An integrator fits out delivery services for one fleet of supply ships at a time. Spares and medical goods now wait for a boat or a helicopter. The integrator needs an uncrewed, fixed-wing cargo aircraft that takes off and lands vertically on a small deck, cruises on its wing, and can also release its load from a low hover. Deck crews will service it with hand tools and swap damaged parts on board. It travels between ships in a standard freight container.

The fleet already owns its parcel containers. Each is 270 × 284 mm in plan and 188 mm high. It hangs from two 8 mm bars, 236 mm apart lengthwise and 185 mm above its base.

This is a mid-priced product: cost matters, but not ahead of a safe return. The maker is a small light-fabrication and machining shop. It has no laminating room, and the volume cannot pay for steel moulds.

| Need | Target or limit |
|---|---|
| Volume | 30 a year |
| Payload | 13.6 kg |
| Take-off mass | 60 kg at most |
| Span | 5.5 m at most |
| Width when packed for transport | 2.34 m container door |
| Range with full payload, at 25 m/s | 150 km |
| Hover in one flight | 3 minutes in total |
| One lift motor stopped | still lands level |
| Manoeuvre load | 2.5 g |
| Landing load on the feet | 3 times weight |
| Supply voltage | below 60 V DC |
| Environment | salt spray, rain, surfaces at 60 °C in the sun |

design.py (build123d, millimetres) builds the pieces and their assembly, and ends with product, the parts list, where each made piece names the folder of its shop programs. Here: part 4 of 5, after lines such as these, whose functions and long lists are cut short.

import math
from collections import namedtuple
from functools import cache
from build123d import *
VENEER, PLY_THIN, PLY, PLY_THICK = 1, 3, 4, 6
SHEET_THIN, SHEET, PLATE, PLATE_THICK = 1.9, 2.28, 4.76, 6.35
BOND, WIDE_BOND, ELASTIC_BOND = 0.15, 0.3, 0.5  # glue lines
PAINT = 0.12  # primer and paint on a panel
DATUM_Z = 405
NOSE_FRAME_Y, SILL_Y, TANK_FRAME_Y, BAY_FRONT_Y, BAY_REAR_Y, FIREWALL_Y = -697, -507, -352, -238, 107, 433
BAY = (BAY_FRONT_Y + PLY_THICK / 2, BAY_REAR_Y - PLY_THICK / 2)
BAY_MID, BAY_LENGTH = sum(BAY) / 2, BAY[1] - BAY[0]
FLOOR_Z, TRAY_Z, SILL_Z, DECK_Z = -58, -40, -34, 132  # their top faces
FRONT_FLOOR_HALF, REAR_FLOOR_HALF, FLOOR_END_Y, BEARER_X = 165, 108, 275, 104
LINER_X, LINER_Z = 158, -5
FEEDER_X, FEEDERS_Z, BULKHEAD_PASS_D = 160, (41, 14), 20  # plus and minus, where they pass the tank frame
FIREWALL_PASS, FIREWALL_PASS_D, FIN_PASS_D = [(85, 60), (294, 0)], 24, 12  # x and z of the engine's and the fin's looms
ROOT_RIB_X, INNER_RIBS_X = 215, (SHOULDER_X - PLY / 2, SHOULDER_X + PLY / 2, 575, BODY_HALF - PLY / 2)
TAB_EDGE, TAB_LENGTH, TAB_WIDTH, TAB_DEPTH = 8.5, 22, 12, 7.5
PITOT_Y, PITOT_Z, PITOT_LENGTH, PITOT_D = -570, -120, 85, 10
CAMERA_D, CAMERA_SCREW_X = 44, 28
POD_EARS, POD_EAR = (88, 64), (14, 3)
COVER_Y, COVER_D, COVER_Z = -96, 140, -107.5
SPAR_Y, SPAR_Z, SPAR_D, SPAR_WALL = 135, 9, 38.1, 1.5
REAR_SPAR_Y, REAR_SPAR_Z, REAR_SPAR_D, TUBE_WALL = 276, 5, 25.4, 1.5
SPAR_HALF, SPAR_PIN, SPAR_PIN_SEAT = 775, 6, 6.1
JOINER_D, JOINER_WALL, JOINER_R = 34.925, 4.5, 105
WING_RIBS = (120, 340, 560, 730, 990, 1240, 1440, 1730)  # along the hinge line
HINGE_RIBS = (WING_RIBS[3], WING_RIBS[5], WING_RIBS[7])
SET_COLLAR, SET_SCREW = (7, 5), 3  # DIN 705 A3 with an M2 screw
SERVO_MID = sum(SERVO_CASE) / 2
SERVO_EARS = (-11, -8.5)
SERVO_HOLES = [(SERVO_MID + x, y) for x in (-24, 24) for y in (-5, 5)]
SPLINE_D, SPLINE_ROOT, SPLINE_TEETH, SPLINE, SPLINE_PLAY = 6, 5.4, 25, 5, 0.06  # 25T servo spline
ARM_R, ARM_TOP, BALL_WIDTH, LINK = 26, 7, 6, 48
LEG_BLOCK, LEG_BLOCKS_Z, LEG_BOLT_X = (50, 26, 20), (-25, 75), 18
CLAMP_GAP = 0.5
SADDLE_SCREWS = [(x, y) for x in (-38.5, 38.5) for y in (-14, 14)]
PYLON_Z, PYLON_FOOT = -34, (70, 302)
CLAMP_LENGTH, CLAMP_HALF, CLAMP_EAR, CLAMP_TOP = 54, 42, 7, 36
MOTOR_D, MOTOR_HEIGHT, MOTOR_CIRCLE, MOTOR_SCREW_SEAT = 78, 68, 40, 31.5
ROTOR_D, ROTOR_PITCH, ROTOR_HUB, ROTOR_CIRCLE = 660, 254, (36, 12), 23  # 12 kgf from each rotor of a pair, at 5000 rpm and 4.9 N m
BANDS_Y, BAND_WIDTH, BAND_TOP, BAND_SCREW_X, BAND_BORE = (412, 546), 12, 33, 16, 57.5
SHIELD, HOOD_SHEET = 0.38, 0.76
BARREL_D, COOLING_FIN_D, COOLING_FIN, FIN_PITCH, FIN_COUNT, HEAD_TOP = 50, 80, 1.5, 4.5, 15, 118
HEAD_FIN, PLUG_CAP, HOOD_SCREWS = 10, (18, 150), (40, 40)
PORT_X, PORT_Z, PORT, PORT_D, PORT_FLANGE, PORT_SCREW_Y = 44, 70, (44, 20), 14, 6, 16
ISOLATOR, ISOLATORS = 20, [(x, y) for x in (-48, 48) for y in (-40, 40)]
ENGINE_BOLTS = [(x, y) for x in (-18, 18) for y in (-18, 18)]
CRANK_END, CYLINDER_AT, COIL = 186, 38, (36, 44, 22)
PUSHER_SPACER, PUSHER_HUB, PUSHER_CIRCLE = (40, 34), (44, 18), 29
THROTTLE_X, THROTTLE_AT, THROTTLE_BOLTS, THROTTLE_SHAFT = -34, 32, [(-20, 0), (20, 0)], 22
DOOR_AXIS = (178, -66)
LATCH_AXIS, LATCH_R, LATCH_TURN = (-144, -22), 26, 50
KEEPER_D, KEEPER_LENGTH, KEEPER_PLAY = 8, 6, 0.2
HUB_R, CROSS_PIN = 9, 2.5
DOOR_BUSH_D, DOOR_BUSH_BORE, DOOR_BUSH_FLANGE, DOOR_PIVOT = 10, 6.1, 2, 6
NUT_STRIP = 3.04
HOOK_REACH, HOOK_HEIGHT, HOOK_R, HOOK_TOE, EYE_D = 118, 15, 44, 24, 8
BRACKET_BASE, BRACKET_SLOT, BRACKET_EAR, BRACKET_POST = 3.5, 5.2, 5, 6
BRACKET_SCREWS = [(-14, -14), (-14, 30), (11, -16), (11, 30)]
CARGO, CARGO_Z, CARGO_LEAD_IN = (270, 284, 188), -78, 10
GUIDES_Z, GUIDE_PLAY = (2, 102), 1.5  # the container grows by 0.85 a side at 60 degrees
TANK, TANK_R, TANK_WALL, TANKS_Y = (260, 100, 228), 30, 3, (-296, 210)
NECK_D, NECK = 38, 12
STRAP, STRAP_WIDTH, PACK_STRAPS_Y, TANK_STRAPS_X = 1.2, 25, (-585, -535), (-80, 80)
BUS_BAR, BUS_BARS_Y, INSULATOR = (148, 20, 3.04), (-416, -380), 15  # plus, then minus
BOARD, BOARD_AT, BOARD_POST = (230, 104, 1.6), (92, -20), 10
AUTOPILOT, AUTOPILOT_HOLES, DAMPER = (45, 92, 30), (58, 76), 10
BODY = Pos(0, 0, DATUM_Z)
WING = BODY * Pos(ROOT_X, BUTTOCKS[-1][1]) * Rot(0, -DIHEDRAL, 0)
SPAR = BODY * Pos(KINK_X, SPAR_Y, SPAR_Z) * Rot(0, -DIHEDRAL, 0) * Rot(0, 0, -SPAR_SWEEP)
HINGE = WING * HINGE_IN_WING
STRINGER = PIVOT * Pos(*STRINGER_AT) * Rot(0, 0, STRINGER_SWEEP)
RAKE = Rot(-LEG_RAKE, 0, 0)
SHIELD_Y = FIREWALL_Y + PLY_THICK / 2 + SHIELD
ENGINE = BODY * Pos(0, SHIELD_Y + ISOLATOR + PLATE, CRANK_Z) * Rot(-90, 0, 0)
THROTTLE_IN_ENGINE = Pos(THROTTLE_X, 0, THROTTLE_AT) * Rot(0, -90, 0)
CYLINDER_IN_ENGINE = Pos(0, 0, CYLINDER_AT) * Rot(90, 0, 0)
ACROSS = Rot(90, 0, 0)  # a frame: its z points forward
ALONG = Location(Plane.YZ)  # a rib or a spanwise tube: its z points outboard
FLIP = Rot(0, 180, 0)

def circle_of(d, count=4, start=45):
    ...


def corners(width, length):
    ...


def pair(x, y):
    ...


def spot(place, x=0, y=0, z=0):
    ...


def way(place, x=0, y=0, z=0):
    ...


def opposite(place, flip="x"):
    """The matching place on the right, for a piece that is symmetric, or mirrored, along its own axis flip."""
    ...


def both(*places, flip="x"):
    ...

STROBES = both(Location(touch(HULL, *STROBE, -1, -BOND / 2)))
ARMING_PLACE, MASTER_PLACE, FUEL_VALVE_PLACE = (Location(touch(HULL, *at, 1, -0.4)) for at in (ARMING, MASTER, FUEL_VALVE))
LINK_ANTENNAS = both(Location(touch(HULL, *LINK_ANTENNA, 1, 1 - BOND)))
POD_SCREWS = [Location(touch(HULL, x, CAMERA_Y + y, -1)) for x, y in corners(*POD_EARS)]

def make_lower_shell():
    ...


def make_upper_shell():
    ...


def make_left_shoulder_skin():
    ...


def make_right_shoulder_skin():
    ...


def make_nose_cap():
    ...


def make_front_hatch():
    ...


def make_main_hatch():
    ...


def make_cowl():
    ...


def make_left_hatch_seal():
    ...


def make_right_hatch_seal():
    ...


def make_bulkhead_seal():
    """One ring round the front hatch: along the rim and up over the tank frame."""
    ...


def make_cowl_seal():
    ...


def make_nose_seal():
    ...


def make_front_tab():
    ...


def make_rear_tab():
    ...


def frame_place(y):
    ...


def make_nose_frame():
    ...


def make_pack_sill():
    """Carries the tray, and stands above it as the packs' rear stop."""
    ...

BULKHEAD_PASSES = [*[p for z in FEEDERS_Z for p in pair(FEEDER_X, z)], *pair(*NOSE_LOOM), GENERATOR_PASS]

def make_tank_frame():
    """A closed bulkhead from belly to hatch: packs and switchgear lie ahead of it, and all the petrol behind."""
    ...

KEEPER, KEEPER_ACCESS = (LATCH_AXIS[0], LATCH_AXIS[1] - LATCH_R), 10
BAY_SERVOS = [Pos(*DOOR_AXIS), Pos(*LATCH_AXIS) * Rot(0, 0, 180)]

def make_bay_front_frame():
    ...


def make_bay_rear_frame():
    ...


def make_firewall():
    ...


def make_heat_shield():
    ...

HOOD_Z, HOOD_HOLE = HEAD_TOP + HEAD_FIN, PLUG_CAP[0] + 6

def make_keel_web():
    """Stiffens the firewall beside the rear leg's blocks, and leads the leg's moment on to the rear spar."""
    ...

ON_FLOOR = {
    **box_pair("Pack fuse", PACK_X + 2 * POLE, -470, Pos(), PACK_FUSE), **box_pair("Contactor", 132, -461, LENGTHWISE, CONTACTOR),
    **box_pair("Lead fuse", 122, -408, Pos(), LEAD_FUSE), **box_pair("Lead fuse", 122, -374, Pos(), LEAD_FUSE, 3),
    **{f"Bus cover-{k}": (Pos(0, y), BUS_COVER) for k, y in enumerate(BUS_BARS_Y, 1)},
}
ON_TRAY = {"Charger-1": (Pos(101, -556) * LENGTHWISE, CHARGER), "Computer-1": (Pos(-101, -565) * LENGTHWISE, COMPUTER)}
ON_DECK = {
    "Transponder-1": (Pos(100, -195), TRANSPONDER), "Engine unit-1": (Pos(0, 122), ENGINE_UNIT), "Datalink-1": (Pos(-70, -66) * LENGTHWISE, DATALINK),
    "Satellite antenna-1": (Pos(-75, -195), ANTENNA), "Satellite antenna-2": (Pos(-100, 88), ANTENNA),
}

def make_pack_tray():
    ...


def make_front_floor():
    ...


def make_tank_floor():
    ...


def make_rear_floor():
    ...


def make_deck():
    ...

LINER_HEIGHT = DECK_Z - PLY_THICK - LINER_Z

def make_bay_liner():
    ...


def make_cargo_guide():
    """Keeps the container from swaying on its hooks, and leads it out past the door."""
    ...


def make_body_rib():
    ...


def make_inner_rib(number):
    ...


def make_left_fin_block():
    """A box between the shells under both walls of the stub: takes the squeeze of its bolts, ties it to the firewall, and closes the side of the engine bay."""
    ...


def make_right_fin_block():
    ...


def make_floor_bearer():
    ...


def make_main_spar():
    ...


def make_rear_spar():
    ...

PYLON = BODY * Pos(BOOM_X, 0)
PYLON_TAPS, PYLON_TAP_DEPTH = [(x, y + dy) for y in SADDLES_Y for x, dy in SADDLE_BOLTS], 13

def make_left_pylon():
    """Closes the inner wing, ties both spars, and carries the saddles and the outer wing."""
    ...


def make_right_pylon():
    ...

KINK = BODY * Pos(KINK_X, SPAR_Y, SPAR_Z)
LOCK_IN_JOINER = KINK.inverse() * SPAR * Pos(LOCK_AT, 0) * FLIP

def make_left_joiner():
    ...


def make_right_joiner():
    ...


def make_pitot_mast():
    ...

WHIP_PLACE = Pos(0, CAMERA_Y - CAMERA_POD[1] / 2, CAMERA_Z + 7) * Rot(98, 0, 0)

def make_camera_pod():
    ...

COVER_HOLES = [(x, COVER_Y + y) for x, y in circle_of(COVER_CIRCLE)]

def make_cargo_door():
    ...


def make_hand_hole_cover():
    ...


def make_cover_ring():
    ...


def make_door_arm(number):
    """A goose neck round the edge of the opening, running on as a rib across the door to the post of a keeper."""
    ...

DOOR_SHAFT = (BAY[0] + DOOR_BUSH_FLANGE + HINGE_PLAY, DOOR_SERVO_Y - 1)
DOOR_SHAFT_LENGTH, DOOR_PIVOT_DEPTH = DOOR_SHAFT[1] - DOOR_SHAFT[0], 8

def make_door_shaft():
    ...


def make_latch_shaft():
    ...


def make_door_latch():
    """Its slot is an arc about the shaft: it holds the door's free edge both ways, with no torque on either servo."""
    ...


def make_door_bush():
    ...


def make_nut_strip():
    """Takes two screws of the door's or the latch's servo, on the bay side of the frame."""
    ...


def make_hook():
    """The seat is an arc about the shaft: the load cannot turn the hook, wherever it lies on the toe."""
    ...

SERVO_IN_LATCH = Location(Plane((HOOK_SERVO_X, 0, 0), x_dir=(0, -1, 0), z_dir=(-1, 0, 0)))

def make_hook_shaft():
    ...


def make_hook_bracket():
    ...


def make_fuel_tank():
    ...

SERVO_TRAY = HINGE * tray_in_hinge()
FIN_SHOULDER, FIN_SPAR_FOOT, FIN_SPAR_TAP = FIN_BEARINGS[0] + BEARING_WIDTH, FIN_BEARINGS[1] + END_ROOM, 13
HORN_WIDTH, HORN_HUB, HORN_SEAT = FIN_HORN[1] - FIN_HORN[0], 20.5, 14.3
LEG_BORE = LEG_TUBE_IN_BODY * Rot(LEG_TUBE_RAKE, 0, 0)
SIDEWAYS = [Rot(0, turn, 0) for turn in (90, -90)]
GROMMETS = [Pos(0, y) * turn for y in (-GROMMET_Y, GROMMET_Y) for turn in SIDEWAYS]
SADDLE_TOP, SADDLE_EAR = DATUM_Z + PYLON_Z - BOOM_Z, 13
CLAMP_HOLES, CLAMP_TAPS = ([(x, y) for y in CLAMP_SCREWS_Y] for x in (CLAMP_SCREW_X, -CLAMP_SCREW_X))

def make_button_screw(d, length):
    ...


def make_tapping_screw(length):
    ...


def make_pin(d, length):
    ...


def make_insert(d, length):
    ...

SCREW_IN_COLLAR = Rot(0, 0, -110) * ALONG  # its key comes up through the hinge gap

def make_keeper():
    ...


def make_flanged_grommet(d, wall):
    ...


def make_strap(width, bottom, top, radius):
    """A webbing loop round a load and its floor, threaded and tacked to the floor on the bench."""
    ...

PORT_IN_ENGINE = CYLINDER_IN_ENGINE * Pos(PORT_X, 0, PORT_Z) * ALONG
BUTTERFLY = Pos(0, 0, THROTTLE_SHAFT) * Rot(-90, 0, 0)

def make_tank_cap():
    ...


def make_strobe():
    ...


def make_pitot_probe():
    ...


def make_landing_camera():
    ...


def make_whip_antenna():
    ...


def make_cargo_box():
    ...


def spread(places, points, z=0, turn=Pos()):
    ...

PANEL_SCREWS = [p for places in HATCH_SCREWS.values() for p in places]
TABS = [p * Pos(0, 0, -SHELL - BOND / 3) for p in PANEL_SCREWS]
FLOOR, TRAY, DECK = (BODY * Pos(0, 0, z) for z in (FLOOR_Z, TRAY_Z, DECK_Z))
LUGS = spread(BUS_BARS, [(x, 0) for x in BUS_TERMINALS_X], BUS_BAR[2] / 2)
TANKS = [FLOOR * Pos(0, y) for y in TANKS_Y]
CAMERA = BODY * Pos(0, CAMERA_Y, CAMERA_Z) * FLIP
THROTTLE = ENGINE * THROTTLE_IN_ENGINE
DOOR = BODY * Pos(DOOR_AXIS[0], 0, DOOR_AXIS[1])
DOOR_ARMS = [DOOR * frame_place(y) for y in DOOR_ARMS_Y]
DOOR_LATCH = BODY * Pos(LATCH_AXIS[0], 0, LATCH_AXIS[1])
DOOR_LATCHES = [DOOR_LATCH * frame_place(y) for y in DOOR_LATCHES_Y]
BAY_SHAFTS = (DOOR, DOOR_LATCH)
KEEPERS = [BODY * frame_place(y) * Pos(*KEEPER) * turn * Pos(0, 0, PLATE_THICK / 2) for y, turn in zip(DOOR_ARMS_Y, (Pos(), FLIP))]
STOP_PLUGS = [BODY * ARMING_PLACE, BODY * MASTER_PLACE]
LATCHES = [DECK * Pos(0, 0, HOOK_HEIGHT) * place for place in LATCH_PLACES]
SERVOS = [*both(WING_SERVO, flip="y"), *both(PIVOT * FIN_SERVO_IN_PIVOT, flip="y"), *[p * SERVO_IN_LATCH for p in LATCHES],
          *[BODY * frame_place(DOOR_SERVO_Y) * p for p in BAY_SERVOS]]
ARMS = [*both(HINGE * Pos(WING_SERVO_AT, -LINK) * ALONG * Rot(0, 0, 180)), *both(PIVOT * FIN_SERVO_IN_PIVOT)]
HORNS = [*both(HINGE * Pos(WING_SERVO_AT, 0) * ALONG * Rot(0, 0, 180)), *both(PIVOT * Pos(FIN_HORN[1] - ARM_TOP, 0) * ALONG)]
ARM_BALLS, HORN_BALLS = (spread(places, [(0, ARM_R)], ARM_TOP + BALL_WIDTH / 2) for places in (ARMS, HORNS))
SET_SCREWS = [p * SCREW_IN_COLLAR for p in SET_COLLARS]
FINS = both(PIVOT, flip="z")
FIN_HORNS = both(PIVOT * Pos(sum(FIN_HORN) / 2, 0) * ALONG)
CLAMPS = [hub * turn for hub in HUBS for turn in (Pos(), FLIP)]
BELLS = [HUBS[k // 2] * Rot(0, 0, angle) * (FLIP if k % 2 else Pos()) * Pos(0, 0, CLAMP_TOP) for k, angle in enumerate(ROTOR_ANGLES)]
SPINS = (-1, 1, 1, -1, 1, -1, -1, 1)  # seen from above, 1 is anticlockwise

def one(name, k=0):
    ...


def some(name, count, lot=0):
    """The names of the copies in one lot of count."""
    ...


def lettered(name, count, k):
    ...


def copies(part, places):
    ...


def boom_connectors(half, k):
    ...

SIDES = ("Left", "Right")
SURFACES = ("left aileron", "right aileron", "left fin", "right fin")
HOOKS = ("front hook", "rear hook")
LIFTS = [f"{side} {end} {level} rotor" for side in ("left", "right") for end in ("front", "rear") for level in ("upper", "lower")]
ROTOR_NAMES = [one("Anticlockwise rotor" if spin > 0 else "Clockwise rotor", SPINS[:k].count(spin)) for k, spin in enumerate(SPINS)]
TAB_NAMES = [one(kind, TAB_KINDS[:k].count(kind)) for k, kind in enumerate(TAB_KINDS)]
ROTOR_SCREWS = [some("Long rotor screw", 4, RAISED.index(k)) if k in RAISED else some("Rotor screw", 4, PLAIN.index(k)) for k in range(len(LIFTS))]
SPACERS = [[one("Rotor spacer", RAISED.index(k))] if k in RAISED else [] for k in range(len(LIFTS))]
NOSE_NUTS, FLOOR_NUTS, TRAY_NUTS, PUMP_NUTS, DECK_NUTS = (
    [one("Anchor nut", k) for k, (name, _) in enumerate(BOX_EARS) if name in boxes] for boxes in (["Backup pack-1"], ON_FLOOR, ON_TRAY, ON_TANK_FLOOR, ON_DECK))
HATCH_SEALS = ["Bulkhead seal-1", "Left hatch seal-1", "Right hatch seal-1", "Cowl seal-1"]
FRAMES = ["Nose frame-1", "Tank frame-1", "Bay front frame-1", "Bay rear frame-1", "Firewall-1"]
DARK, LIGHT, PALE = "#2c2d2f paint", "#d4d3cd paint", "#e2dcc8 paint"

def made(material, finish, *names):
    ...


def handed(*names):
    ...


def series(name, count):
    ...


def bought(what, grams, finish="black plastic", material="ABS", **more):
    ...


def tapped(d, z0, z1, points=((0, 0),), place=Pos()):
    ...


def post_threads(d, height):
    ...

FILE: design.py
def piece_list():
    alloy, strong, black = "aluminium 6061-T6", "aluminium 7075-T6", "black anodised aluminium"
    motor = "brushless outrunner motor, 78 mm, 44 V, 3 kW peak, 14 kgf on a single 26 inch rotor"
    engine = "single-cylinder two-stroke petrol motor, injected, 60 cc, 4 kW, with ignition coil, crank and head sensors and 48 V 600 W starter-generator"
    servo = "sealed servo 40 x 20 with position feedback, 12 V, steel gears 300:1, 4 N m peak"
    throttle, pushrod, arming = "18 mm throttle body with injector and servo, 12 V", "M3 pushrod with two ball links", "sealed latching arming plug and panel socket, three circuits, 60 V 15 A"
    blind_mate, signals = "single-pole blind-mate connector, 8 mm pin, 60 V 150 A, 300 A peak", "eight-pole blind-mate signal connector"
    strip = "closed-cell EPDM foam strip 2 x 3"
    pieces = {
        **made("ASA", DARK, "Lower shell", "Cargo door", *handed("lower skin", "aileron bottom")),
        **made("ASA", LIGHT, "Upper shell", "Front hatch", "Main hatch", *handed("shoulder skin", "upper skin", "aileron top")),
        **made("PC", LIGHT, "Cowl"),
        **made("ASA", PALE, "Nose cap", "Fin skin A", "Fin skin B"),
        **made("ASA", "#2c2d2f plastic", "Cover ring", *handed("servo cover", "servo frame")),
        **made("resin", PALE, "Fin tip", "Centre blade", "Blade foot", "Leg collar", "Leg shoe", "Pitot mast", "Camera pod", *handed("tip cap", "fin stub", "fin fairing")),
        **made("resin", LIGHT, "Hand hole cover"),
        **made("resin", "black plastic", "Front tab", "Rear tab", "Boom cap", "Bus cover", *handed("fin block")),
        **made("plywood", "plywood", "Nose frame", "Tank frame", "Bay front frame", "Bay rear frame", "Firewall", "Front floor", "Rear floor", "Deck", "Bay liner",
               "Pack tray", "Pack sill", "Tank floor", "Keel web", "Body rib", "Floor bearer", "Cargo guide", "Root rib", "Wing web",
               *series("Inner rib", 4), *series("Wing rib", 8), *series("Skin web", 5), *series("Fin rib", 5)),
        **made(strong, black, "Boom", "Motor clamp", "Rotor plate", "Rotor spacer", "Pusher plate", "Pusher hub"),
        **made(strong, "aluminium", "Main spar", "Rear spar", "Root spar", "Outer spar", "Fin spar", "Fin stringer", "Engine plate", "Door shaft", "Latch shaft"),
        **made(alloy, "aluminium", "Spar bush", "Hinge lug", "Aileron tube", "Fin horn", "Bearing housing", "Door latch", "Leg block", "Hook bracket", "Controller band",
               "Bearing sleeve", "Front door arm", "Rear door arm", *handed("joiner"), *series("Aileron rib", 6)),
        **made(alloy, "#d9c68f paint", "Saddle", "Saddle cap", *handed("pylon")),
        **made("aluminium 6063-T6", "#b9b7b2 paint", "Leg strut"),
        **made("aluminium 5052-H32", "aluminium", "Cylinder hood"),
        **made("alloy steel 42CrMo4", DARK, "Leg tube"),
        **made("stainless steel 304", "stainless steel", "Heat shield", "Hook", "Hook shaft", "Hinge wire", "Spar washer", "Nut strip"),
        **made("phosphor bronze", "bronze", "Door bush"),
        **made("HDPE", "white plastic", "Fuel tank"),
        **made("rubber EPDM", "light grey rubber", "Leg pad", "Blade pad", "Pack mat"),
        **made("foam", "black foam", "Pack pad"),
        **made("copper", "copper", "Bus bar"),
        **made("FR4", "green plastic", "Power board"),
        "Motor stator": bought(motor, 290, black, alloy, threads=tapped(4, 0, 9, circle_of(MOTOR_CIRCLE))),
        "Motor bell": bought(motor, 200, black, alloy, threads=tapped(4, MOTOR_HEIGHT, MOTOR_HEIGHT - 9, circle_of(ROTOR_CIRCLE))),
        "Clockwise rotor": bought("carbon propeller 26 x 10, clockwise", 70, material="PA6-GF30"),
        "Anticlockwise rotor": bought("carbon propeller 26 x 10, anticlockwise", 70, material="PA6-GF30"),
        "Pusher": bought("carbon pusher propeller 20 x 12", 110, material="PA6-GF30"),
        "Motor controller": bought("potted speed controller with fuse link and telemetry, 12 cells, 80 A", 130, "aluminium", alloy),
        "Engine": bought(engine, 1070, "aluminium", alloy, threads=tapped(5, 0, 13, ENGINE_BOLTS) + tapped(4, 0, -9, THROTTLE_BOLTS, THROTTLE_IN_ENGINE)
                         + tapped(5, 0, -13, pair(PORT_SCREW_Y, 0), PORT_IN_ENGINE) + tapped(4, HOOD_Z, HEAD_TOP, corners(*HOOD_SCREWS), CYLINDER_IN_ENGINE)),
        "Crankshaft": bought(engine, 400, "steel", "steel C45", threads=tapped(5, CRANK_END, CRANK_END - 14, circle_of(PUSHER_CIRCLE))),
        "Muffler": bought("side muffler of the 60 cc engine", 170, "aluminium", alloy),
        "Generator stator": bought(engine, 230, "copper", "copper"),
        "Generator rotor": bought(engine, 170, black, alloy),
        "Throttle body": bought(throttle, 110, black, alloy),
        "Throttle valve": bought(throttle, 5, "brass", "brass C360"),
        "Servo case": bought(servo, 72, black, alloy),
        "Servo output": bought(servo, 6, "steel", "steel C45", threads=tapped(3, SPLINE, -1)),
        "Servo arm": bought("aluminium servo arm, 25 teeth, 26 mm", 4, black, alloy, threads=tapped(3, ARM_TOP, ARM_TOP - 4, [(0, ARM_R)])),
        "Pushrod": bought(pushrod, 5, "stainless steel", "stainless steel 304"),
        "Link ball": bought(pushrod, 1, "brass", "brass C360"),
        "Engine isolator": bought("silicone rubber mount 20 x 20, M6 inside both ends", 18, "black rubber", "silicone", threads=post_threads(6, ISOLATOR)),
        "Damper": bought("rubber mount 8 x 10, M3 inside both ends", 2, "black rubber", "rubber NR", threads=post_threads(3, DAMPER)),
        "Anchor nut": bought("self-locking M3 anchor nut on a bonding base", 1, "stainless steel", "stainless steel 304", threads=tapped(3, 0, 3)),
        "Board post": bought("spacer 6 x 10, M3 inside both ends", 1, "aluminium", alloy, threads=post_threads(3, BOARD_POST)),
        "Insulator": bought("standoff insulator 14 x 15, M4 inside both ends", 6, "red plastic", "PBT-GF30", threads=post_threads(4, INSULATOR)),
        "Lift pack": bought("lithium-polymer pack, 12 cells, 44.4 V 10 Ah, with protection and thermistor", 2750, "#27406b plastic"),
        "Backup pack": bought("lithium pack 11.1 V 2 Ah, with protection and thermistor", 150, "#27406b plastic"),
        "Contactor": bought("sealed contactor 60 V 150 A, 300 A peak, coil 12 V", 190),
        "Pack fuse": bought("slow bolt-down fuse 58 V 175 A in a covered holder", 55),
        "Lead fuse": bought("blade fuse 58 V 15 A in a sealed holder", 20),
        "Cable lug": bought("sleeved right-angle crimp lug, 25 mm2, M5", 11, "copper", "copper"),
        "Tap lug": bought("sleeved right-angle crimp lug, 2.5 mm2, M5", 2, "copper", "copper"),
        "Charger": bought("CAN starter-generator controller and charger, 50 V 12 A, 60 A in the phases for starting", 170, black, alloy),
        "Fuel pump": bought("fuel pump 12 V with filter, 3 bar regulator and sealed plug", 110),
        "Engine unit": bought("engine control unit with coil driver, 12 V", 130, "aluminium", alloy),
        "Autopilot": bought("autopilot with three inertial units, 5 V", 80, "orange plastic"),
        "Computer": bought("companion computer, 12 V 10 W", 160, black, alloy),
        "Datalink": bought("datalink and pilot link radio, 12 V 5 W", 60),
        "Transponder": bought("ADS-B transponder, 12 V 2 W", 50, "red plastic"),
        "Satellite antenna": bought("RTK satellite receiver with antenna, 5 V", 45),
        "Landing camera": bought("landing camera with rangefinder, 5 V", 70, "white plastic"),
        "Pitot probe": bought("pitot-static probe with CAN air data sensor", 30, "stainless steel", "stainless steel 304"),
        "Whip antenna": bought("stub antenna, 1090 MHz", 10, "grey plastic"),
        "Link antenna": bought("stub antenna, 900 MHz", 10, "grey plastic"),
        "Strobe": bought("LED strobe, 12 V 2 W", 10, "white plastic"),
        "Arming socket": bought(arming, 35),
        "Arming plug": bought(arming, 20, "red plastic"),
        "Boom socket": bought(f"{blind_mate}, socket", 18, "yellow plastic"),
        "Boom plug": bought(f"{blind_mate}, plug", 24, "yellow plastic"),
        "Signal socket": bought(f"{signals}, socket", 10),
        "Signal plug": bought(f"{signals}, plug", 12),
        "Float bush": bought("soft rubber bush 16 x 22 x 10", 2, "black rubber", "rubber EPDM"),
        "Keeper": bought("spacer sleeve 8 x 6 for M4", 2, "stainless steel", "stainless steel 304"),
        "Fuel valve": bought("self-sealing panel fuelling valve with a hose barb", 12, "aluminium", alloy),
        "Wing plug": bought("sealed four-pole M12 connector", 12),
        "Tank cap": bought("expanding tank stopper with three hose barbs, two on its pick-up, and a blanking cap", 30, "black rubber", "rubber NBR"),
        "Grommet": bought("rubber grommet, 20 mm", 1, "black rubber", "rubber EPDM"),
        "Firewall grommet": bought("flanged rubber grommet, 24 mm", 3, "black rubber", "rubber FKM"),
        "Bulkhead grommet": bought("flanged membrane grommet, 20 mm", 2, "black rubber", "rubber FKM"),
        **{name: bought(f"{strip}, 0.8 m, {name.lower()}", 2, "black foam", "foam") for name in handed("hatch seal")},
        "Nose seal": bought(f"{strip}, 0.45 m", 1, "black foam", "foam"),
        "Bulkhead seal": bought(f"{strip}, 0.9 m", 1, "black foam", "foam"),
        "Cowl seal": bought(f"{strip}, 0.7 m", 1, "black foam", "foam"),
        "Set collar": bought("set collar DIN 705 A3", 1, "stainless steel", "stainless steel 304", threads=tapped(2, SET_COLLAR[0] / 2, 1, place=SCREW_IN_COLLAR)),
        "Pack strap": bought("hook-and-loop strap 25 x 650", 13, "black fabric", "fabric"),
        "Tank strap": bought("hook-and-loop strap 25 x 750", 15, "black fabric", "fabric"),
        "Cargo box": bought("reusable parcel container with two hanger bars", 700, "orange plastic", "PP", prop=True),
    }
    # Each screw in a tapped hole takes medium thread locker; those through hatches and nose cap take a sealant instead.
    pieces |= {name: {"bought": size} for name, size in {
        "Panel screw": "ISO7380 M3x10", "Panel insert": "INSERT M3x4", "Box screw": "ISO7380 M3x10", "Camera screw": "TAPPING 2.9x9.5",
        "Cover screw": "TAPPING 2.9x9.5", "Tray screw": "TAPPING 2.9x9.5", "Servo screw": "TAPPING 2.9x9.5", "Latch servo screw": "ISO4762 M3x8",
        "Arm screw": "ISO7380 M3x6", "Arm ball screw": "ISO7380 M3x10", "Horn ball screw": "ISO7380 M3x12", "Horn nut": "ISO10511 M3",
        "Post screw": "ISO7380 M3x10", "Board screw": "ISO7380 M3x5", "Autopilot screw": "ISO7380 M3x6", "Insulator screw": "ISO7380 M4x10",
        "Bus bar screw": "ISO7380 M4x8", "Terminal screw": "ISO7380 M5x12", "Bracket screw": "TAPPING 2.9x9.5", "Deck screw": "ISO7380 M3x12",
        "Engine bolt": "ISO4762 M5x16", "Isolator screw": "ISO7380 M6x12", "Throttle screw": "ISO4762 M4x12", "Pusher bolt": "ISO4762 M5x65",
        "Leg bolt": "ISO4762 M5x40", "Leg nut": "ISO7040 M5", "Fin bolt": "ISO4762 M5x80", "Fin nut": "ISO7040 M5", "Spar screw": "ISO7380 M5x12",
        "Wing lock screw": "ISO7380 M4x6", "Saddle bolt": "ISO4762 M6x25", "Saddle screw": "ISO4762 M6x20", "Motor screw": "ISO4762 M4x12",
        "Clamp screw": "ISO4762 M4x14", "Rotor screw": "ISO7380 M4x20", "Controller screw": "ISO7380 M3x8", "Collar screw": "ISO4762 M4x20",
        "Collar nut": "ISO10511 M4", "Spar pin": "ISO2338 6x60", "Incidence pin": "ISO2338 8x80", "Boom pin": "ISO2338 4x6", "Door pivot": "ISO2338 6x20",
        "Cross pin": "ISO2338 2.5x18", "Bearing inner": "BEARING 6801", "Bearing outer": "BEARING 6801", "Terminal nut": "ISO7040 M5",
        "Long rotor screw": "ISO7380 M4x40", "Door servo screw": "ISO4762 M3x12", "Collar washer": "ISO7089 M4", "Set screw": "ISO4026 M2x3",
        "Hood screw": "ISO7380 M4x8", "Muffler screw": "ISO4762 M5x16", "Keeper screw": "ISO7380 M4x12", "Clamp pin": "ISO2338 4x10", "Pod screw": "TAPPING 2.9x9.5",
    }.items()}
    threads = {
        "Saddle": tapped(6, CLAMP_GAP, SADDLE_EAR, SADDLE_SCREWS), "Motor clamp": tapped(4, CLAMP_GAP, CLAMP_EAR, CLAMP_TAPS),
        "Controller band": [t for s in (1, -1) for t in tapped(3, s * BAND_TOP, s * (BAND_TOP - 8), pair(BAND_SCREW_X, 0))],
        "Fin spar": tapped(5, FIN_SPAR_FOOT, FIN_SPAR_FOOT + FIN_SPAR_TAP), "Fin horn": tapped(3, HORN_WIDTH / 2, -HORN_WIDTH / 2, [(0, ARM_R)]),
        "Hook bracket": tapped(3, SERVO_EARS[1], SERVO_EARS[1] + BRACKET_POST, SERVO_HOLES, SERVO_IN_LATCH),
        "Nut strip": tapped(3, -NUT_STRIP / 2, NUT_STRIP / 2, SERVO_HOLES[2:], Pos(-SERVO_MID, 0)),
        **{f"{end} door arm": tapped(4, -PLATE_THICK / 2, PLATE_THICK / 2, [KEEPER], Pos(*DOOR_AXIS).inverse()) for end in ("Front", "Rear")},
    }
    for side, lock in zip(SIDES, both(LOCK_IN_JOINER)):
        threads[f"{side} pylon"] = tapped(6, PYLON_Z, PYLON_Z + PYLON_TAP_DEPTH, PYLON_TAPS)
        threads[f"{side} joiner"] = tapped(4, JOINER_D / 2, JOINER_D / 2 - JOINER_WALL, place=lock)
    for name, cut in threads.items():
        pieces[name]["threads"] = cut
    return pieces


# ================================================================ what moves
def aileron_pieces(k):
    return [f"{SIDES[k]} aileron top-1", f"{SIDES[k]} aileron bottom-1", one("Aileron tube", k), *lettered("Aileron rib", 6, k), one("Horn nut", k)]


def fin_pieces(k):
    parts = ("Fin skin A", "Fin skin B", "Fin tip", "Fin spar", "Fin stringer", "Fin horn", "Bearing sleeve", "Spar washer", "Spar screw")
    return [*[one(name, k) for name in parts], *lettered("Fin rib", 5, k), *some("Bearing inner", 2, k), one("Cross pin", 4 + k)]


def mechanism():
    bodies, joints, drives, loops = {"airframe": []}, [], [], []

    def hinge(name, members, place, limits=None, on="airframe", **more):
        bodies[name] = members
        joints.append({"name": name, "type": "hinge", "on": on, "moves": name, "at": list(spot(place)), "axis": list(way(place, z=1)), **more}
                      | ({"range": limits} if limits else {}))

    def servo_drive(name, k):
        drives.append({"joint": name, "by": [one("Servo case", k), one("Servo output", k)], "rated": 2, "peak": 4, "speed": 300})

    for k, name in enumerate(LIFTS):
        hinge(name, [one("Motor bell", k), *SPACERS[k], ROTOR_NAMES[k], one("Rotor plate", k), *ROTOR_SCREWS[k]], Pos(spot(BELLS[k], z=25)))
        drives.append({"joint": name, "by": [one("Motor stator", k), one("Motor bell", k)], "rated": 3.2, "peak": 5, "speed": 30000})
    hinge("pusher", ["Crankshaft-1", "Generator rotor-1", "Pusher hub-1", "Pusher-1", "Pusher plate-1", *some("Pusher bolt", 4)], ENGINE * Pos(0, 0, 100))
    drives.append({"joint": "pusher", "by": ["Engine-1", "Crankshaft-1"], "rated": 4, "peak": 5.5, "speed": 45000})
    hinge("throttle", ["Throttle valve-1"], THROTTLE * BUTTERFLY, [0, 80])
    drives.append({"joint": "throttle", "by": ["Throttle body-1", "Throttle valve-1"], "rated": 0.3, "peak": 0.5, "speed": 270})
    for k, name in enumerate(SURFACES):
        members, travel = (aileron_pieces(k), 20) if k < 2 else (fin_pieces(k - 2), 25)
        hinge(name, [one(part, k) for part in ("Servo output", "Servo arm", "Arm screw", "Arm ball screw", "Link ball")], ARMS[k], [-travel, travel])
        hinge(f"{name} rod", [one("Pushrod", k)], ARM_BALLS[k], on=name)  # ball links that work in one plane
        hinge(f"{name} surface", [*members, one("Link ball", 4 + k), one("Horn ball screw", k)], HORNS[k])
        loops.append({"between": [f"{name} rod", f"{name} surface"], "at": list(spot(HORN_BALLS[k])), "axis": list(way(HORNS[k], z=1))})
        servo_drive(name, k)
    for k, name in enumerate(HOOKS):
        hinge(name, [one("Hook", k), one("Hook shaft", k), one("Cross pin", 2 + k), one("Servo output", 4 + k)], LATCHES[k] * ALONG, [0, 90])
        servo_drive(name, 4 + k)
    hinge("door", ["Cargo door-1", "Front door arm-1", "Rear door arm-1", "Door shaft-1", "Door pivot-1", "Servo output-7", "Hand hole cover-1", "Cover ring-1",
                   *some("Cover screw", 4), *some("Cross pin", 2), *some("Keeper", 2), *some("Keeper screw", 2)],
          DOOR * frame_place(BAY_MID), [0, 90], after={"door latch": LATCH_TURN})
    servo_drive("door", 6)
    hinge("door latch", ["Latch shaft-1", *some("Door latch", 2), "Door pivot-2", "Servo output-8", *some("Cross pin", 2, 3)], DOOR_LATCH * frame_place(BAY_MID), [0, LATCH_TURN])
    servo_drive("door latch", 7)
    # The container hangs on both hooks and falls freely through its guides when they open: a slide that its load moves
    bodies["cargo"] = ["Cargo box-1"]
    joints.append({"name": "cargo", "type": "slide", "on": "airframe", "moves": "cargo", "at": list(spot(BODY, 0, BAY_MID)), "axis": [0, 0, -1],
                   "range": [0, DATUM_Z + CARGO_Z], "comes_out": True, "holds_by": "load", "after": {"door latch": LATCH_TURN} | dict.fromkeys(("door", *HOOKS), 90)})
    return {"bodies": bodies, "joints": joints, "drives": drives, "loops": loops}


def join_list():
    # Glue is epoxy, heat-resistant in the engine bay. On sensors, lamps, sockets and grommets it is a sealant that is cut to change them
    joins = []

    def join(how, firsts, seconds):
        joins.extend([a, b, how] for a in ([firsts] if isinstance(firsts, str) else firsts) for b in ([seconds] if isinstance(seconds, str) else seconds))

    shells, spars = ["Lower shell-1", "Upper shell-1"], ["Main spar-1", "Rear spar-1"]
    join("glue", *shells)
    join("glue", shells, FRAMES)
    join("glue", shells[0], ["Pack tray-1", "Pack sill-1", *some("Floor bearer", 2)])
    join("glue", shells[0], ["Pitot mast-1", "Camera pod-1", "Centre blade-1", *some("Strobe", 2), *TAB_NAMES[-2:]])
    join("glue", shells[1], ["Deck-1", "Fuel valve-1", *some("Arming socket", 2), *HATCH_SEALS, *TAB_NAMES[:-2]])
    join("glue", "Nose cap-1", "Nose seal-1")
    join("glue", some("Keel web", 2), ["Firewall-1", spars[1]])
    join("glue", FRAMES[1], some("Bulkhead grommet", len(BULKHEAD_PASSES)))
    join("glue", "Firewall-1", some("Firewall grommet", 2))
    join("glue", FRAMES[3:], some("Body rib", 2))
    join("glue", FRAMES[3], some("Nut strip", 4))
    join("glue", "Deck-1", FRAMES[2:] + DECK_NUTS)
    join("glue", FRAMES[0], [*NOSE_NUTS, "Pack pad-1"])
    join("glue", "Pack tray-1", [FRAMES[0], "Pack sill-1", *some("Pack mat", 2), *TRAY_NUTS])
    join("glue", some("Bay liner", 2), [*FRAMES[2:4], "Deck-1"])
    join("glue", "Front floor-1", ["Pack sill-1", FRAMES[1], *FLOOR_NUTS])
    join("glue", "Tank floor-1", [*FRAMES[1:3], *PUMP_NUTS])
    join("glue", "Rear floor-1", [FRAMES[3], *some("Floor bearer", 2)])
    join("glue", some("Cargo guide", 2), [*FRAMES[2:4], *some("Bay liner", 2)])
    join("glue", "Bay front frame-1", some("Door bush", 2))
    join("glue", "Pitot mast-1", "Pitot probe-1")
    join("glue", "Camera pod-1", "Whip antenna-1")
    join("glue", "Leg tube-1", ["Centre blade-1", "Blade foot-1", *some("Leg block", 2)])
    join("glue", "Blade foot-1", ["Centre blade-1", "Blade pad-1"])
    join("glue", "Cargo door-1", ["Front door arm-1", "Rear door arm-1"])  # elastic polyurethane adhesive: the cargo door grows more than its arms
    join("glue", "Cargo door-1", "Cover ring-1")
    join("press", "Door shaft-1", ["Door pivot-1", *some("Cross pin", 2)])
    join("press", "Latch shaft-1", ["Door pivot-2", *some("Cross pin", 2, 3)])
    join("glue", "Door shaft-1", "Servo output-7")  # the spline drives; a weak retaining compound takes up its play, and parts by hand
    join("glue", "Latch shaft-1", "Servo output-8")
    for k, tab in enumerate(TAB_NAMES):
        join("glue", tab, one("Panel insert", k))
    for k in range(4):
        join("press", one("Saddle cap", k), one("Boom pin", k))
        join("clamp", one("Boom", k // 2), [one("Saddle", k), *some("Motor clamp", 2, k)])
    for k in range(len(CLAMPS)):
        join("press", one("Motor clamp", k), one("Clamp pin", k))
    for k, side in enumerate(SIDES):
        pylon, stub, boom = f"{side} pylon-1", f"{side} fin stub-1", one("Boom", k)
        ribs = [one("Body rib", k), *lettered("Inner rib", 4, k)]
        join("glue", ribs, [shells[0], *spars])
        join("glue", shells[1], ribs[:2])
        join("glue", f"{side} shoulder skin-1", [shells[0], *ribs[2:]])
        join("glue", ribs[1], ribs[2])
        join("glue", f"{side} fin block-1", [*shells, "Firewall-1"])
        join("glue", f"{side} shoulder skin-1", one("Link antenna", k))
        join("press", one("Arming socket", k), one("Arming plug", k))  # a push-pull latch holds it
        join("glue", pylon, [*spars, ribs[-1], *some("Float bush", 3, k)])
        for bush, socket in zip(some("Float bush", 3, k), boom_connectors("socket", k)):
            join("glue", bush, socket)
        join("press", pylon, one("Spar pin", k))
        join("glue", "Main spar-1", f"{side} joiner-1")
        skins, ribs = [f"{side} upper skin-1", f"{side} lower skin-1"], lettered("Wing rib", 8, k)
        join("glue", skins, [*ribs, one("Root rib", k), one("Wing web", k), f"{side} tip cap-1"])
        for halves in (skins, aileron_pieces(k)[:2], fin_pieces(k)[:2]):
            join("glue", *halves)  # with a strip of glass tape inside the leading edge
        join("glue", one("Wing web", k), ribs)
        join("glue", lettered("Skin web", 5, k), skins)
        join("glue", one("Root spar", k), [*ribs[:3], *some("Spar bush", 2, k)])
        join("glue", one("Outer spar", k), [*ribs[3:7], *some("Spar bush", 2, k)])
        join("glue", one("Root rib", k), [one("Incidence pin", k), one("Wing plug", k)])
        join("glue", skins[1], f"{side} servo frame-1")
        for lug, u in zip(some("Hinge lug", 3, k), HINGE_RIBS):
            join("glue", lug, ribs[WING_RIBS.index(u)])
        join("glue", lettered("Aileron rib", 6, k), aileron_pieces(k)[:3])
        ribs = lettered("Fin rib", 5, k)
        join("glue", fin_pieces(k)[:2], [*ribs, one("Fin tip", k)])
        join("glue", one("Fin spar", k), ribs[:3])
        join("glue", one("Fin stringer", k), ribs[1:])
        join("press", one("Fin spar", k), one("Cross pin", 4 + k))
        join("glue", stub, shells[1])
        join("glue", one("Bearing housing", k), [stub, *some("Bearing outer", 2, k)])
        join("glue", boom, [*some("Controller band", 4, k), *some("Boom cap", 2, k), *boom_connectors("plug", k), *some("Grommet", 4, k)])
        join("glue", one("Leg collar", k), some("Clamp pin", 2, 4 + k))
        join("clamp", boom, one("Leg collar", k))
        join("glue", one("Leg strut", k), [one("Leg collar", k), one("Leg shoe", k)])
        join("glue", one("Leg shoe", k), one("Leg pad", k))
        join("press", one("Hook shaft", k), one("Cross pin", 2 + k))
        join("glue", one("Hook shaft", k), one("Servo output", 4 + k))  # as on the door shaft
        join("press", one("Fuel tank", k), one("Tank cap", k))  # its own screw swells the stopper in the filler
        join("tie", some("Tank strap", 2, k), one("Fuel tank", k))  # hook-and-loop straps
        join("glue", some("Tank strap", 2, k), ("Tank floor-1", "Rear floor-1")[k])
    join("tie", some("Pack strap", 2), some("Lift pack", 2))
    join("glue", some("Pack strap", 2), "Pack tray-1")
    return joins


# ================================================================ order of assembly
UP, DOWN, FORE, AFT = (0, 0, 1), (0, 0, -1), (0, -1, 0), (0, 1, 0)


def put(names, heading=None, travel=40, **more):
    step = {"put": [names] if isinstance(names, str) else list(names), **more}
    return step | ({"from": list(heading), "travel": travel} if heading else {})


def group(name, *steps):
    return {"group": name, "steps": list(steps)}


def fit_servo(k):
    axis = way(SERVOS[k], z=1)
    return [put([one("Servo case", k), one("Servo output", k)], axis, 50), put(some("Servo screw", 4, k), axis, 25)]


def fit_pushrod(k):
    axis = way(ARMS[k], z=1)
    return [put([one("Pushrod", k), one("Link ball", k), one("Link ball", 4 + k)], way(ARMS[k], y=1), 20), put([one("Arm ball screw", k), one("Horn ball screw", k)], axis, 15)]


def body_steps():
    inserts = some("Panel insert", len(TABS))
    tab_steps = [[put(tab, way(place, z=-1), 10), put(insert, way(place, z=-1), 8)] for tab, insert, place in zip(TAB_NAMES, inserts, TABS)]
    frame = [put(["Main spar-1", "Rear spar-1"])]
    for k, side in enumerate(SIDES):
        out = (1 - 2 * k, 0, 0)
        frame += [*[put(rib, out, 600) for rib in (one("Body rib", k), *lettered("Inner rib", 4, k))], put(f"{side} pylon-1", out),
                  put(f"{side} joiner-1", out, 220), put([one("Spar pin", k), *some("Float bush", 3, k)], DOWN, 80), put(boom_connectors("socket", k), DOWN, 80)]
    return [
        put("Lower shell-1"), *tab_steps[-2], *tab_steps[-1],
        *[put(one("Strobe", k), way(place, z=1), 15) for k, place in enumerate(STROBES)],
        put(some("Floor bearer", 2), UP, 120), group("rear floor", put("Rear floor-1"), put(some("Tank strap", 2, 1), in_place="threaded")), put("@rear floor", UP, 100),
        group("centre wing", *frame), put("@centre wing", UP, 150),
        put(["Pack sill-1", *FRAMES], UP, 150), put(some("Door bush", 2), AFT, 15), put(some("Nut strip", 4), FORE, 15),
        put([f"{side} fin block-1" for side in SIDES], UP, 60), put("Heat shield-1", AFT, 15), put(some("Firewall grommet", 2), AFT, 15),
        put(some("Leg block", 2), FORE, 15), put(some("Leg bolt", 4), FORE, 45), put(some("Leg nut", 4), AFT, 12), put(some("Keel web", 2), UP, 280),
        group("power floor", put("Front floor-1"), put(some("Insulator", 4), UP), put(some("Insulator screw", 4) + FLOOR_NUTS, DOWN)), put("@power floor", UP, 320),
        group("tray", put("Pack tray-1"), put(some("Pack mat", 2), UP), put(TRAY_NUTS, DOWN), put(some("Pack strap", 2), in_place="threaded")), put("@tray", UP, 160),
        group("tank floor", put("Tank floor-1"), put(PUMP_NUTS, DOWN), put(some("Tank strap", 2), in_place="threaded")), put("@tank floor", UP, 320),
        put(some("Bulkhead grommet", len(BULKHEAD_PASSES)), FORE, 15), put([*NOSE_NUTS, "Pack pad-1"], AFT),
        put(some("Bay liner", 2), UP, 250), put(some("Cargo guide", 2), UP, 250),
        group("deck", put("Deck-1"), put(some("Damper", 4), UP), put(some("Post screw", 10) + DECK_NUTS, DOWN)), put("@deck", UP, 120),
        group("upper shell", put("Upper shell-1"), *[step for steps in tab_steps[:-2] for step in steps]),
        put("@upper shell", UP, 260), put([f"{side} shoulder skin-1" for side in SIDES], UP, 80), put("Fuel valve-1", way(FUEL_VALVE_PLACE, z=1)),
        *[put([one("Arming socket", k), one("Arming plug", k)], way(place, z=1)) for k, place in enumerate(STOP_PLUGS)],
        *[put(one("Link antenna", k), way(place, z=1), 15) for k, place in enumerate(LINK_ANTENNAS)],
        put(["Pitot mast-1", "Camera pod-1"], DOWN), put("Pitot probe-1", FORE), put("Whip antenna-1", way(WHIP_PLACE, z=1), 15),
        put("Landing camera-1", DOWN), put(some("Camera screw", 2), DOWN), *[put(one("Pod screw", k), way(place, z=1), 15) for k, place in enumerate(POD_SCREWS)],
        group("rear leg", put("Leg tube-1"), put("Centre blade-1", way(LEG_BORE, z=-1), 400), put("Blade foot-1", way(LEG_BORE, z=-1), 60), put("Blade pad-1", DOWN)),
        put("@rear leg", DOWN, 160),
    ]


def equipment_steps():
    side = way(THROTTLE, z=1)
    steps = [
        group("engine mount", put("Engine plate-1"), put(some("Engine isolator", 4), FORE), put(some("Isolator screw", 4), AFT)),
        group("engine", put(["Engine-1", "Crankshaft-1", "Generator stator-1", "Generator rotor-1"]), put(["Throttle body-1", "Throttle valve-1"], side),
              put(some("Throttle screw", 2), side), put("@engine mount", FORE), put(some("Engine bolt", 4), FORE)),
        put("@engine", UP, 240), put(some("Isolator screw", 4, 1), path=[[0, -45, 0], [0, 0, 200]]),
        *[group(pole, put(one("Bus bar", k)), put(some("Cable lug", 4, k) + [one("Tap lug", n) for n in taps], UP),
                *[put(some(name, 4, k) + [one(name, len(LUGS) + n) for n in taps], heading) for name, heading in (("Terminal screw", UP), ("Terminal nut", DOWN))])
          for k, (pole, taps) in enumerate((("plus", (0, 1)), ("minus", (2, 3, 4))))],
        put("@plus", UP, 250), put("@minus", UP, 250), put(some("Bus bar screw", 4), UP),
        put("Backup pack-1", FORE, 120), put(some("Box screw", 2), FORE),
        *[put(names, path=[[0, 0, 70], [-spot(place).X, max(BUS_BARS_Y[0] - spot(place).Y, 0), 0], [0, 0, 250]])
          for k, (box, (place, _)) in enumerate((ON_FLOOR | ON_TRAY).items(), 1) for names in (box, some("Box screw", 2, k))],
        put(ON_DECK, UP, 100), put(some("Deck screw", 2 * len(ON_DECK)), UP),
        group("door latch", put("Latch shaft-1"), put("Door latch-1", FORE), put("Door latch-2", AFT), put(some("Cross pin", 2, 3), (1, 0, 0))),
        put("@door latch", path=[[40, 0, 0], [0, 0, -120]]),
        put("Cargo box-1", DOWN, 240),
    ]
    for k, latch in enumerate(LATCHES):
        axis = way(latch, x=1)
        steps += [group(HOOKS[k], put(one("Hook bracket", k)), put(one("Hook", k), way(latch, y=1), 70), put(one("Hook shaft", k), -axis), put(one("Cross pin", 2 + k), way(latch, y=-1)),
                        put([one("Servo case", 4 + k), one("Servo output", 4 + k)], axis), put(some("Latch servo screw", 4, k), axis)),
                  put(f"@{HOOKS[k]}", path=[list(way(latch, y=27)), [0, 0, 90]], aside={"Cargo box-1": [0, 0, 3.5]}), put(some("Bracket screw", 4, k), UP)]
    return steps + [
        put(some("Board post", 6), UP), put(["Power board-1", "Autopilot-1"], UP), put(some("Board screw", 6) + some("Autopilot screw", 4), UP),
        group("door", put("Door shaft-1"), put("Front door arm-1", FORE), put("Rear door arm-1", AFT), put(some("Cross pin", 2), (1, 0, 0)), put("Cargo door-1", DOWN),
              put("Cover ring-1", UP), put("Hand hole cover-1", DOWN), put(some("Cover screw", 4), DOWN)),
        put("@door", turn={"at": list(spot(DOOR)), "axis": list(FORE), "angle": 30}, path=[[-37, 0, 0], [0, 0, -120]]),
        put("Door pivot-1", path=[[0, -40, 0], [0, 0, 60], [-150, 0, 0], [0, 0, 260]]),
        *[put(name, path=[[0, -45, 0], [90, 0, 0], [0, 0, 280]]) for name in ("Door pivot-2", "Keeper-1", "Keeper screw-1")],
        *[put(names, path=[[0, 85, 0], [0, 0, 30], [130, 0, 0], [0, 0, 280]])
          for names in ("Keeper-2", "Keeper screw-2", ["Servo case-8", "Servo output-8"], some("Door servo screw", 4, 1))],
        *[put(names, path=[[0, 75, 0], [0, 0, 30], [-130, 0, 0], [0, 0, 320]]) for names in (["Servo case-7", "Servo output-7"], some("Door servo screw", 4))],
        *[put(names, path=[[0, 0, 70], [140, 0, 0], [0, 0, 250]]) for names in ("Fuel pump-1", some("Box screw", 2, 1 + len(ON_FLOOR | ON_TRAY)))],
        put(some("Fuel tank", 2), UP, 300), put(some("Tank cap", 2), UP, 250),
    ]


def boom_steps(k):
    steps = [put(one("Boom", k)), put(one("Leg collar", k), FORE, 650), put(some("Collar washer", 2, k), (1, 0, 0)), put(some("Collar washer", 2, 2 + k), (-1, 0, 0)),
             put(some("Collar screw", 2, k), (1, 0, 0)), put(some("Collar nut", 2, k), (-1, 0, 0)),
             put(some("Controller band", 2, 2 * k), FORE, 320), put(some("Controller band", 2, 2 * k + 1), AFT, 320), put(boom_connectors("plug", k), UP, 60),
             *[put(one("Clamp pin", 8 + 2 * k + n), way(turn, z=1), 15) for n, turn in enumerate(SIDEWAYS)],
             *[put(one("Grommet", 4 * k + n), way(place, z=1)) for n, place in enumerate(GROMMETS)]]
    motors = []
    for n in range(4 * k, 4 * k + 4):
        out = way(CLAMPS[n], z=1)
        motors.append(group(LIFTS[n], put(one("Motor clamp", n)), put(one("Clamp pin", n), -out),
                            put([one("Motor stator", n), one("Motor bell", n)], out), put(some("Motor screw", 4, n), -out)))
        steps += [put(one("Motor controller", n), out), put(some("Controller screw", 4, n), out), put(f"@{LIFTS[n]}", out, 60)]
    steps += [put(some("Clamp screw", 2, n), way(CLAMPS[n], z=1), 20) for n in range(4 * k, 4 * k + 4)]
    steps += [put(one("Boom cap", 2 * k), FORE), put(one("Boom cap", 2 * k + 1), AFT),
              put(one("Leg strut", k), way(RAKE, z=-1), 60), put(one("Leg shoe", k), way(RAKE, z=-1)), put(one("Leg pad", k), DOWN)]
    return [*motors, group(f"{SIDES[k]} boom", *steps), put(some("Saddle", 2, k), DOWN), put(some("Saddle bolt", 4, k), DOWN, 70), put(f"@{SIDES[k]} boom", DOWN, 100),
            put(some("Saddle cap", 2, k), DOWN), put(some("Saddle screw", 8, k) + some("Boom pin", 2, k), DOWN)]


def fin_steps(k):
    side, axis, normal = SIDES[k], way(FINS[k], x=1), way(FINS[k], z=1)
    return [
        group(f"{side} fin", put(lettered("Fin rib", 5, k)), put(one("Fin spar", k), -axis, 300), put(one("Fin stringer", k), way(both(STRINGER, flip="z")[k], x=1), 460),
              put(one("Fin skin A", k), normal), put(one("Fin skin B", k), -normal), put(one("Fin tip", k), way(FINS[k], x=1, y=0.25).normalized(), 20),
              put(one("Fin horn", k), -axis, 90), put(one("Cross pin", 4 + k), way(FINS[k], y=1))),
        group(f"{side} tail", put(f"{side} fin stub-1"), put(one("Bearing housing", k), axis, 90),
              put([one("Bearing outer", 2 * k), one("Bearing inner", 2 * k)], axis), put(one("Bearing sleeve", k), -axis, 100),
              put([one("Bearing outer", 2 * k + 1), one("Bearing inner", 2 * k + 1)], -axis, 50), *fit_servo(2 + k), put(one("Servo arm", 2 + k), axis), put(one("Arm screw", 2 + k), axis),
              put(f"@{side} fin", axis, 100), put(one("Spar washer", k), -axis, 50), put(one("Spar screw", k), -axis, 50), *fit_pushrod(2 + k)),
        put(f"@{side} tail", UP),
        group(f"{side} fairing", put(f"{side} fin fairing-1"), put(some("Fin nut", 3, k)[:2], path=[[16 - 32 * k, 0, 0], [0, 0, 50]])),
        put(f"@{side} fairing", DOWN), put(some("Fin bolt", 3, k), UP, 90), put(one("Fin nut", 3 * k + 2), DOWN),
    ]


def wing_steps(k):
    side, s = SIDES[k], 1 - 2 * k
    wing, hinge, spar, tray = (both(place)[k] for place in (WING, HINGE, SPAR, SERVO_TRAY))
    up, along, aft, outward = way(wing, z=1), way(hinge, x=s), way(hinge, y=1), way(spar, x=s)
    return [
        group(f"{side} aileron", put(one("Aileron tube", k)), put(lettered("Aileron rib", 6, k), along, 1050), put(f"{side} aileron top-1", up), put(f"{side} aileron bottom-1", -up)),
        group(f"{side} servo", put(f"{side} servo cover-1"), *fit_servo(k), put(one("Servo arm", k), path=[list(along * 4.5), list(up * 45)]), put(one("Arm screw", k), along)),
        group(f"{side} underside", put(f"{side} lower skin-1"), put(f"{side} servo frame-1", up)),
        group(f"{side} spar", put(one("Outer spar", k)), put(some("Spar bush", 2, k), -outward, 200), put(one("Root spar", k), -outward, 200)),
        group(f"{side} wing", put(f"@{side} spar"), put(lettered("Wing rib", 8, k), outward, 1400), put(one("Wing web", k), aft), put(some("Hinge lug", 3, k), aft, 50),
              put(lettered("Skin web", 5, k), up, 60), put(one("Incidence pin", k), -outward, 90), put(one("Root rib", k), -outward), put(one("Wing plug", k), way(wing, x=s), 20),
              put(f"@{side} underside", -up), put(f"{side} upper skin-1", up, 60), put(f"{side} tip cap-1", outward, 20), put(some("Set collar", 2, k), aft),
              put(f"@{side} aileron", aft, 90), put(one("Hinge wire", k), along, 1110), put(some("Set screw", 2, k), way(SET_SCREWS[2 * k], z=1)),
              put(f"@{side} servo", way(tray, z=-1)), put(some("Tray screw", 4, k), way(tray, z=-1)),
              *fit_pushrod(k), put(one("Horn nut", k), -along, 10)),
        put(f"@{side} wing", outward, 340), put(one("Wing lock screw", k), -up),
    ]

def closing_steps():
    steps = [put(some("Lift pack", 2), path=[[0, 0, SILL_Z - TRAY_Z], [0, 60, 33], [0, 93, 32], [0, 0, 200]]),
             *[put(seal, UP, 100) for seal in HATCH_SEALS],
             put("Cowl-1", UP, 160), put("Cylinder hood-1", UP, 100), put(some("Hood screw", 4), UP), put("Muffler-1", (1, 0, 0)), put(some("Muffler screw", 2), (1, 0, 0), 60),
             put(["Front hatch-1", "Main hatch-1"], UP, 100), group("nose", put("Nose cap-1"), put("Nose seal-1", AFT)), put("@nose", FORE)]
    steps += [put(one("Panel screw", k), way(place, z=1), 15) for k, place in enumerate(PANEL_SCREWS)]
    for k, bell in enumerate(BELLS):
        steps += [put(names, way(bell, z=1)) for names in (*SPACERS[k], ROTOR_NAMES[k], one("Rotor plate", k), ROTOR_SCREWS[k])]
    return steps + [put(names, AFT, 80) for names in ("Pusher hub-1", "Pusher-1", "Pusher plate-1", some("Pusher bolt", 4))]


def show():
    def spun(turns):
        return {name: 360 * turns * spin for name, spin in zip(LIFTS, SPINS)}

    def steered(roll, pitch):
        return dict(zip(SURFACES, (roll, roll, pitch, -pitch)))

    return [
        {"move": spun(3), "seconds": 1.2, "steady": True},
        {"move": spun(4) | {"throttle": 80, "pusher": -720} | steered(20, 25), "seconds": 0.8},
        {"move": {"pusher": -2160} | steered(-20, -25), "seconds": 1.2, "steady": True},
        {"move": spun(5) | {"throttle": 10, "pusher": -2520, "door latch": LATCH_TURN} | steered(0, 0), "seconds": 0.7},
        {"move": spun(7) | {"door": 90}, "seconds": 0.8, "steady": True},
        {"move": spun(8) | dict.fromkeys(HOOKS, 90), "seconds": 0.4, "steady": True},
        {"move": spun(10) | {"cargo": DATUM_Z + CARGO_Z}, "seconds": 0.9, "steady": True},
    ]


if __name__ == "__main__":
    assembly = Compound(children=[
        BODY * make_lower_shell(),  # Lower shell-1
        BODY * make_upper_shell(),  # Upper shell-1
        BODY * make_left_shoulder_skin(),  # Left shoulder skin-1
        BODY * make_right_shoulder_skin(),  # Right shoulder skin-1
        BODY * make_nose_cap(),  # Nose cap-1
        BODY * make_front_hatch(),  # Front hatch-1
        BODY * make_main_hatch(),  # Main hatch-1
        BODY * make_cowl(),  # Cowl-1
        BODY * make_left_hatch_seal(),  # Left hatch seal-1
        BODY * make_right_hatch_seal(),  # Right hatch seal-1
        BODY * make_bulkhead_seal(),  # Bulkhead seal-1
        BODY * make_cowl_seal(),  # Cowl seal-1
        BODY * make_nose_seal(),  # Nose seal-1
        *copies(make_front_tab(), [p for p in TABS if spot(p).Y < 0]),  # Front tab
        *copies(make_rear_tab(), [p for p in TABS if spot(p).Y > 0]),  # Rear tab
        *copies(make_insert(3, 4), [p * Pos(0, 0, 4 - TAB_DEPTH) for p in TABS]),  # Panel insert
        *copies(make_button_screw(3, 10), [p * Pos(0, 0, PAINT) for p in PANEL_SCREWS]),  # Panel screw
        BODY * frame_place(NOSE_FRAME_Y) * make_nose_frame(),  # Nose frame-1
        BODY * frame_place(SILL_Y) * make_pack_sill(),  # Pack sill-1
        BODY * frame_place(TANK_FRAME_Y) * make_tank_frame(),  # Tank frame-1
        BODY * frame_place(BAY_FRONT_Y) * make_bay_front_frame(),  # Bay front frame-1
        BODY * frame_place(BAY_REAR_Y) * make_bay_rear_frame(),  # Bay rear frame-1
        BODY * frame_place(FIREWALL_Y) * make_firewall(),  # Firewall-1
        BODY * frame_place(SHIELD_Y - SHIELD / 2) * make_heat_shield(),  # Heat shield-1
        *copies(make_flanged_grommet(FIREWALL_PASS_D, PLY_THICK + SHIELD), spread([BODY * frame_place(SHIELD_Y)], pair(*FIREWALL_PASS[0]))),  # Firewall grommet
        *copies(make_flanged_grommet(BULKHEAD_PASS_D, PLY), spread([BODY * frame_place(TANK_FRAME_Y)], BULKHEAD_PASSES, PLY / 2, FLIP)),  # Bulkhead grommet
        *copies(make_keel_web(), both(BODY * Pos((LEG_BLOCK[0] + PLY) / 2 + WIDE_BOND, 0) * ALONG, flip="z")),  # Keel web
        FLOOR * Pos(0, 0, -PLY / 2) * make_front_floor(),  # Front floor-1
        FLOOR * Pos(0, 0, -PLY / 2) * make_tank_floor(),  # Tank floor-1
        FLOOR * Pos(0, 0, -PLY / 2) * make_rear_floor(),  # Rear floor-1
        DECK * Pos(0, 0, -PLY_THICK / 2) * make_deck(),  # Deck-1
        *copies(make_bay_liner(), both(BODY * Pos(LINER_X, BAY_MID, LINER_Z + LINER_HEIGHT / 2) * ALONG, flip="z")),  # Bay liner
        *copies(make_body_rib(), both(BODY * Pos(ROOT_RIB_X, 0) * ALONG, flip="z")),  # Body rib
        *copies(make_inner_rib(0), both(BODY * Pos(INNER_RIBS_X[0], 0) * ALONG, flip="z")),  # Inner rib A
        *copies(make_inner_rib(1), both(BODY * Pos(INNER_RIBS_X[1], 0) * ALONG, flip="z")),  # Inner rib B
        *copies(make_inner_rib(2), both(BODY * Pos(INNER_RIBS_X[2], 0) * ALONG, flip="z")),  # Inner rib C
        *copies(make_inner_rib(3), both(BODY * Pos(INNER_RIBS_X[3], 0) * ALONG, flip="z")),  # Inner rib D
        *copies(make_floor_bearer(), both(BODY * Pos(BEARER_X, 0) * ALONG, flip="z")),  # Floor bearer
        *copies(make_cargo_guide(), [BODY * Pos(0, BAY_MID, z) for z in GUIDES_Z]),  # Cargo guide
        BODY * make_left_fin_block(),  # Left fin block-1
        BODY * make_right_fin_block(),  # Right fin block-1
        BODY * Pos(0, SPAR_Y, SPAR_Z) * ALONG * make_main_spar(),  # Main spar-1
        BODY * Pos(0, REAR_SPAR_Y, REAR_SPAR_Z) * ALONG * make_rear_spar(),  # Rear spar-1
        PYLON * make_left_pylon(),  # Left pylon-1
        opposite(PYLON) * make_right_pylon(),  # Right pylon-1
        KINK * make_left_joiner(),  # Left joiner-1
        opposite(KINK) * make_right_joiner(),  # Right joiner-1
        *copies(make_pin(SPAR_PIN, 60), both(PYLON * Pos(0, SPAR_Y, -26))),  # Spar pin
        BODY * make_pitot_mast(),  # Pitot mast-1
        BODY * Pos(0, PITOT_Y, PITOT_Z) * ACROSS * make_pitot_probe(),  # Pitot probe-1
        BODY * make_camera_pod(),  # Camera pod-1
        CAMERA * make_landing_camera(),  # Landing camera-1
        *copies(make_tapping_screw(9.5), spread([CAMERA], pair(CAMERA_SCREW_X, 0), 2)),  # Camera screw
        BODY * WHIP_PLACE * make_whip_antenna(),  # Whip antenna-1
        *copies(make_whip_antenna(), [BODY * p for p in LINK_ANTENNAS]),  # Link antenna
        *copies(make_tapping_screw(9.5), [BODY * p * Pos(0, 0, POD_EAR[1]) for p in POD_SCREWS]),  # Pod screw
        *copies(make_strobe(), [BODY * p for p in STROBES]),  # Strobe
        BODY * make_cargo_door(),  # Cargo door-1
        BODY * make_hand_hole_cover(),  # Hand hole cover-1
        BODY * make_cover_ring(),  # Cover ring-1
        *copies(make_tapping_screw(9.5), spread([BODY], COVER_HOLES, COVER_Z, FLIP)),  # Cover screw
        DOOR_ARMS[0] * make_door_arm(0),  # Front door arm-1
        DOOR_ARMS[1] * make_door_arm(1),  # Rear door arm-1
        DOOR * frame_place(DOOR_SHAFT[1]) * make_door_shaft(),  # Door shaft-1
        BODY * frame_place(DOOR_SHAFT[1]) * BAY_SERVOS[1] * make_latch_shaft(),  # Latch shaft-1
        *copies(make_door_latch(), DOOR_LATCHES),  # Door latch
        *copies(make_keeper(), KEEPERS),  # Keeper
        *copies(make_button_screw(4, 12), [p * Pos(0, 0, KEEPER_LENGTH) for p in KEEPERS]),  # Keeper screw
        *copies(make_door_bush(), [p * frame_place(BAY[0]) for p in BAY_SHAFTS]),  # Door bush
        *copies(make_pin(DOOR_PIVOT, 20), [p * frame_place(DOOR_SHAFT[0] + DOOR_PIVOT_DEPTH - 1) for p in BAY_SHAFTS]),  # Door pivot
        *copies(make_nut_strip(), [BODY * frame_place(BAY[1] - NUT_STRIP / 2) * p * Pos(SERVO_MID, 0) * Rot(0, 0, turn) for p in BAY_SERVOS for turn in (0, 180)]),  # Nut strip
        *copies(make_hook_bracket(), LATCHES),  # Hook bracket
        *copies(make_hook(), [p * ALONG for p in LATCHES]),  # Hook
        *copies(make_hook_shaft(), [p * ALONG for p in LATCHES]),  # Hook shaft
        *copies(make_pin(CROSS_PIN, 2 * HUB_R), [p * Pos(-HUB_R, 0) * ALONG for p in (*DOOR_ARMS, *(latch * ALONG for latch in LATCHES), *FIN_HORNS, *DOOR_LATCHES)]),  # Cross pin
        *copies(make_tapping_screw(9.5), spread(LATCHES, BRACKET_SCREWS, BRACKET_BASE - HOOK_HEIGHT)),  # Bracket screw
        BODY * Pos(0, BAY_MID, CARGO_Z) * make_cargo_box(),  # Cargo box-1
        *copies(make_fuel_tank(), TANKS),  # Fuel tank
        *copies(make_tank_cap(), [p * Pos(0, 0, TANK[2] + NECK) for p in TANKS]),  # Tank cap
        *copies(make_strap(TANK[1], -PLY, TANK[2], TANK_R), spread(TANKS, [(x, 0) for x in TANK_STRAPS_X], 0, Rot(0, 0, 90))),  # Tank strap
        TRAY * Pos(0, 0, -PLY / 2) * make_pack_tray(),  # Pack tray-1
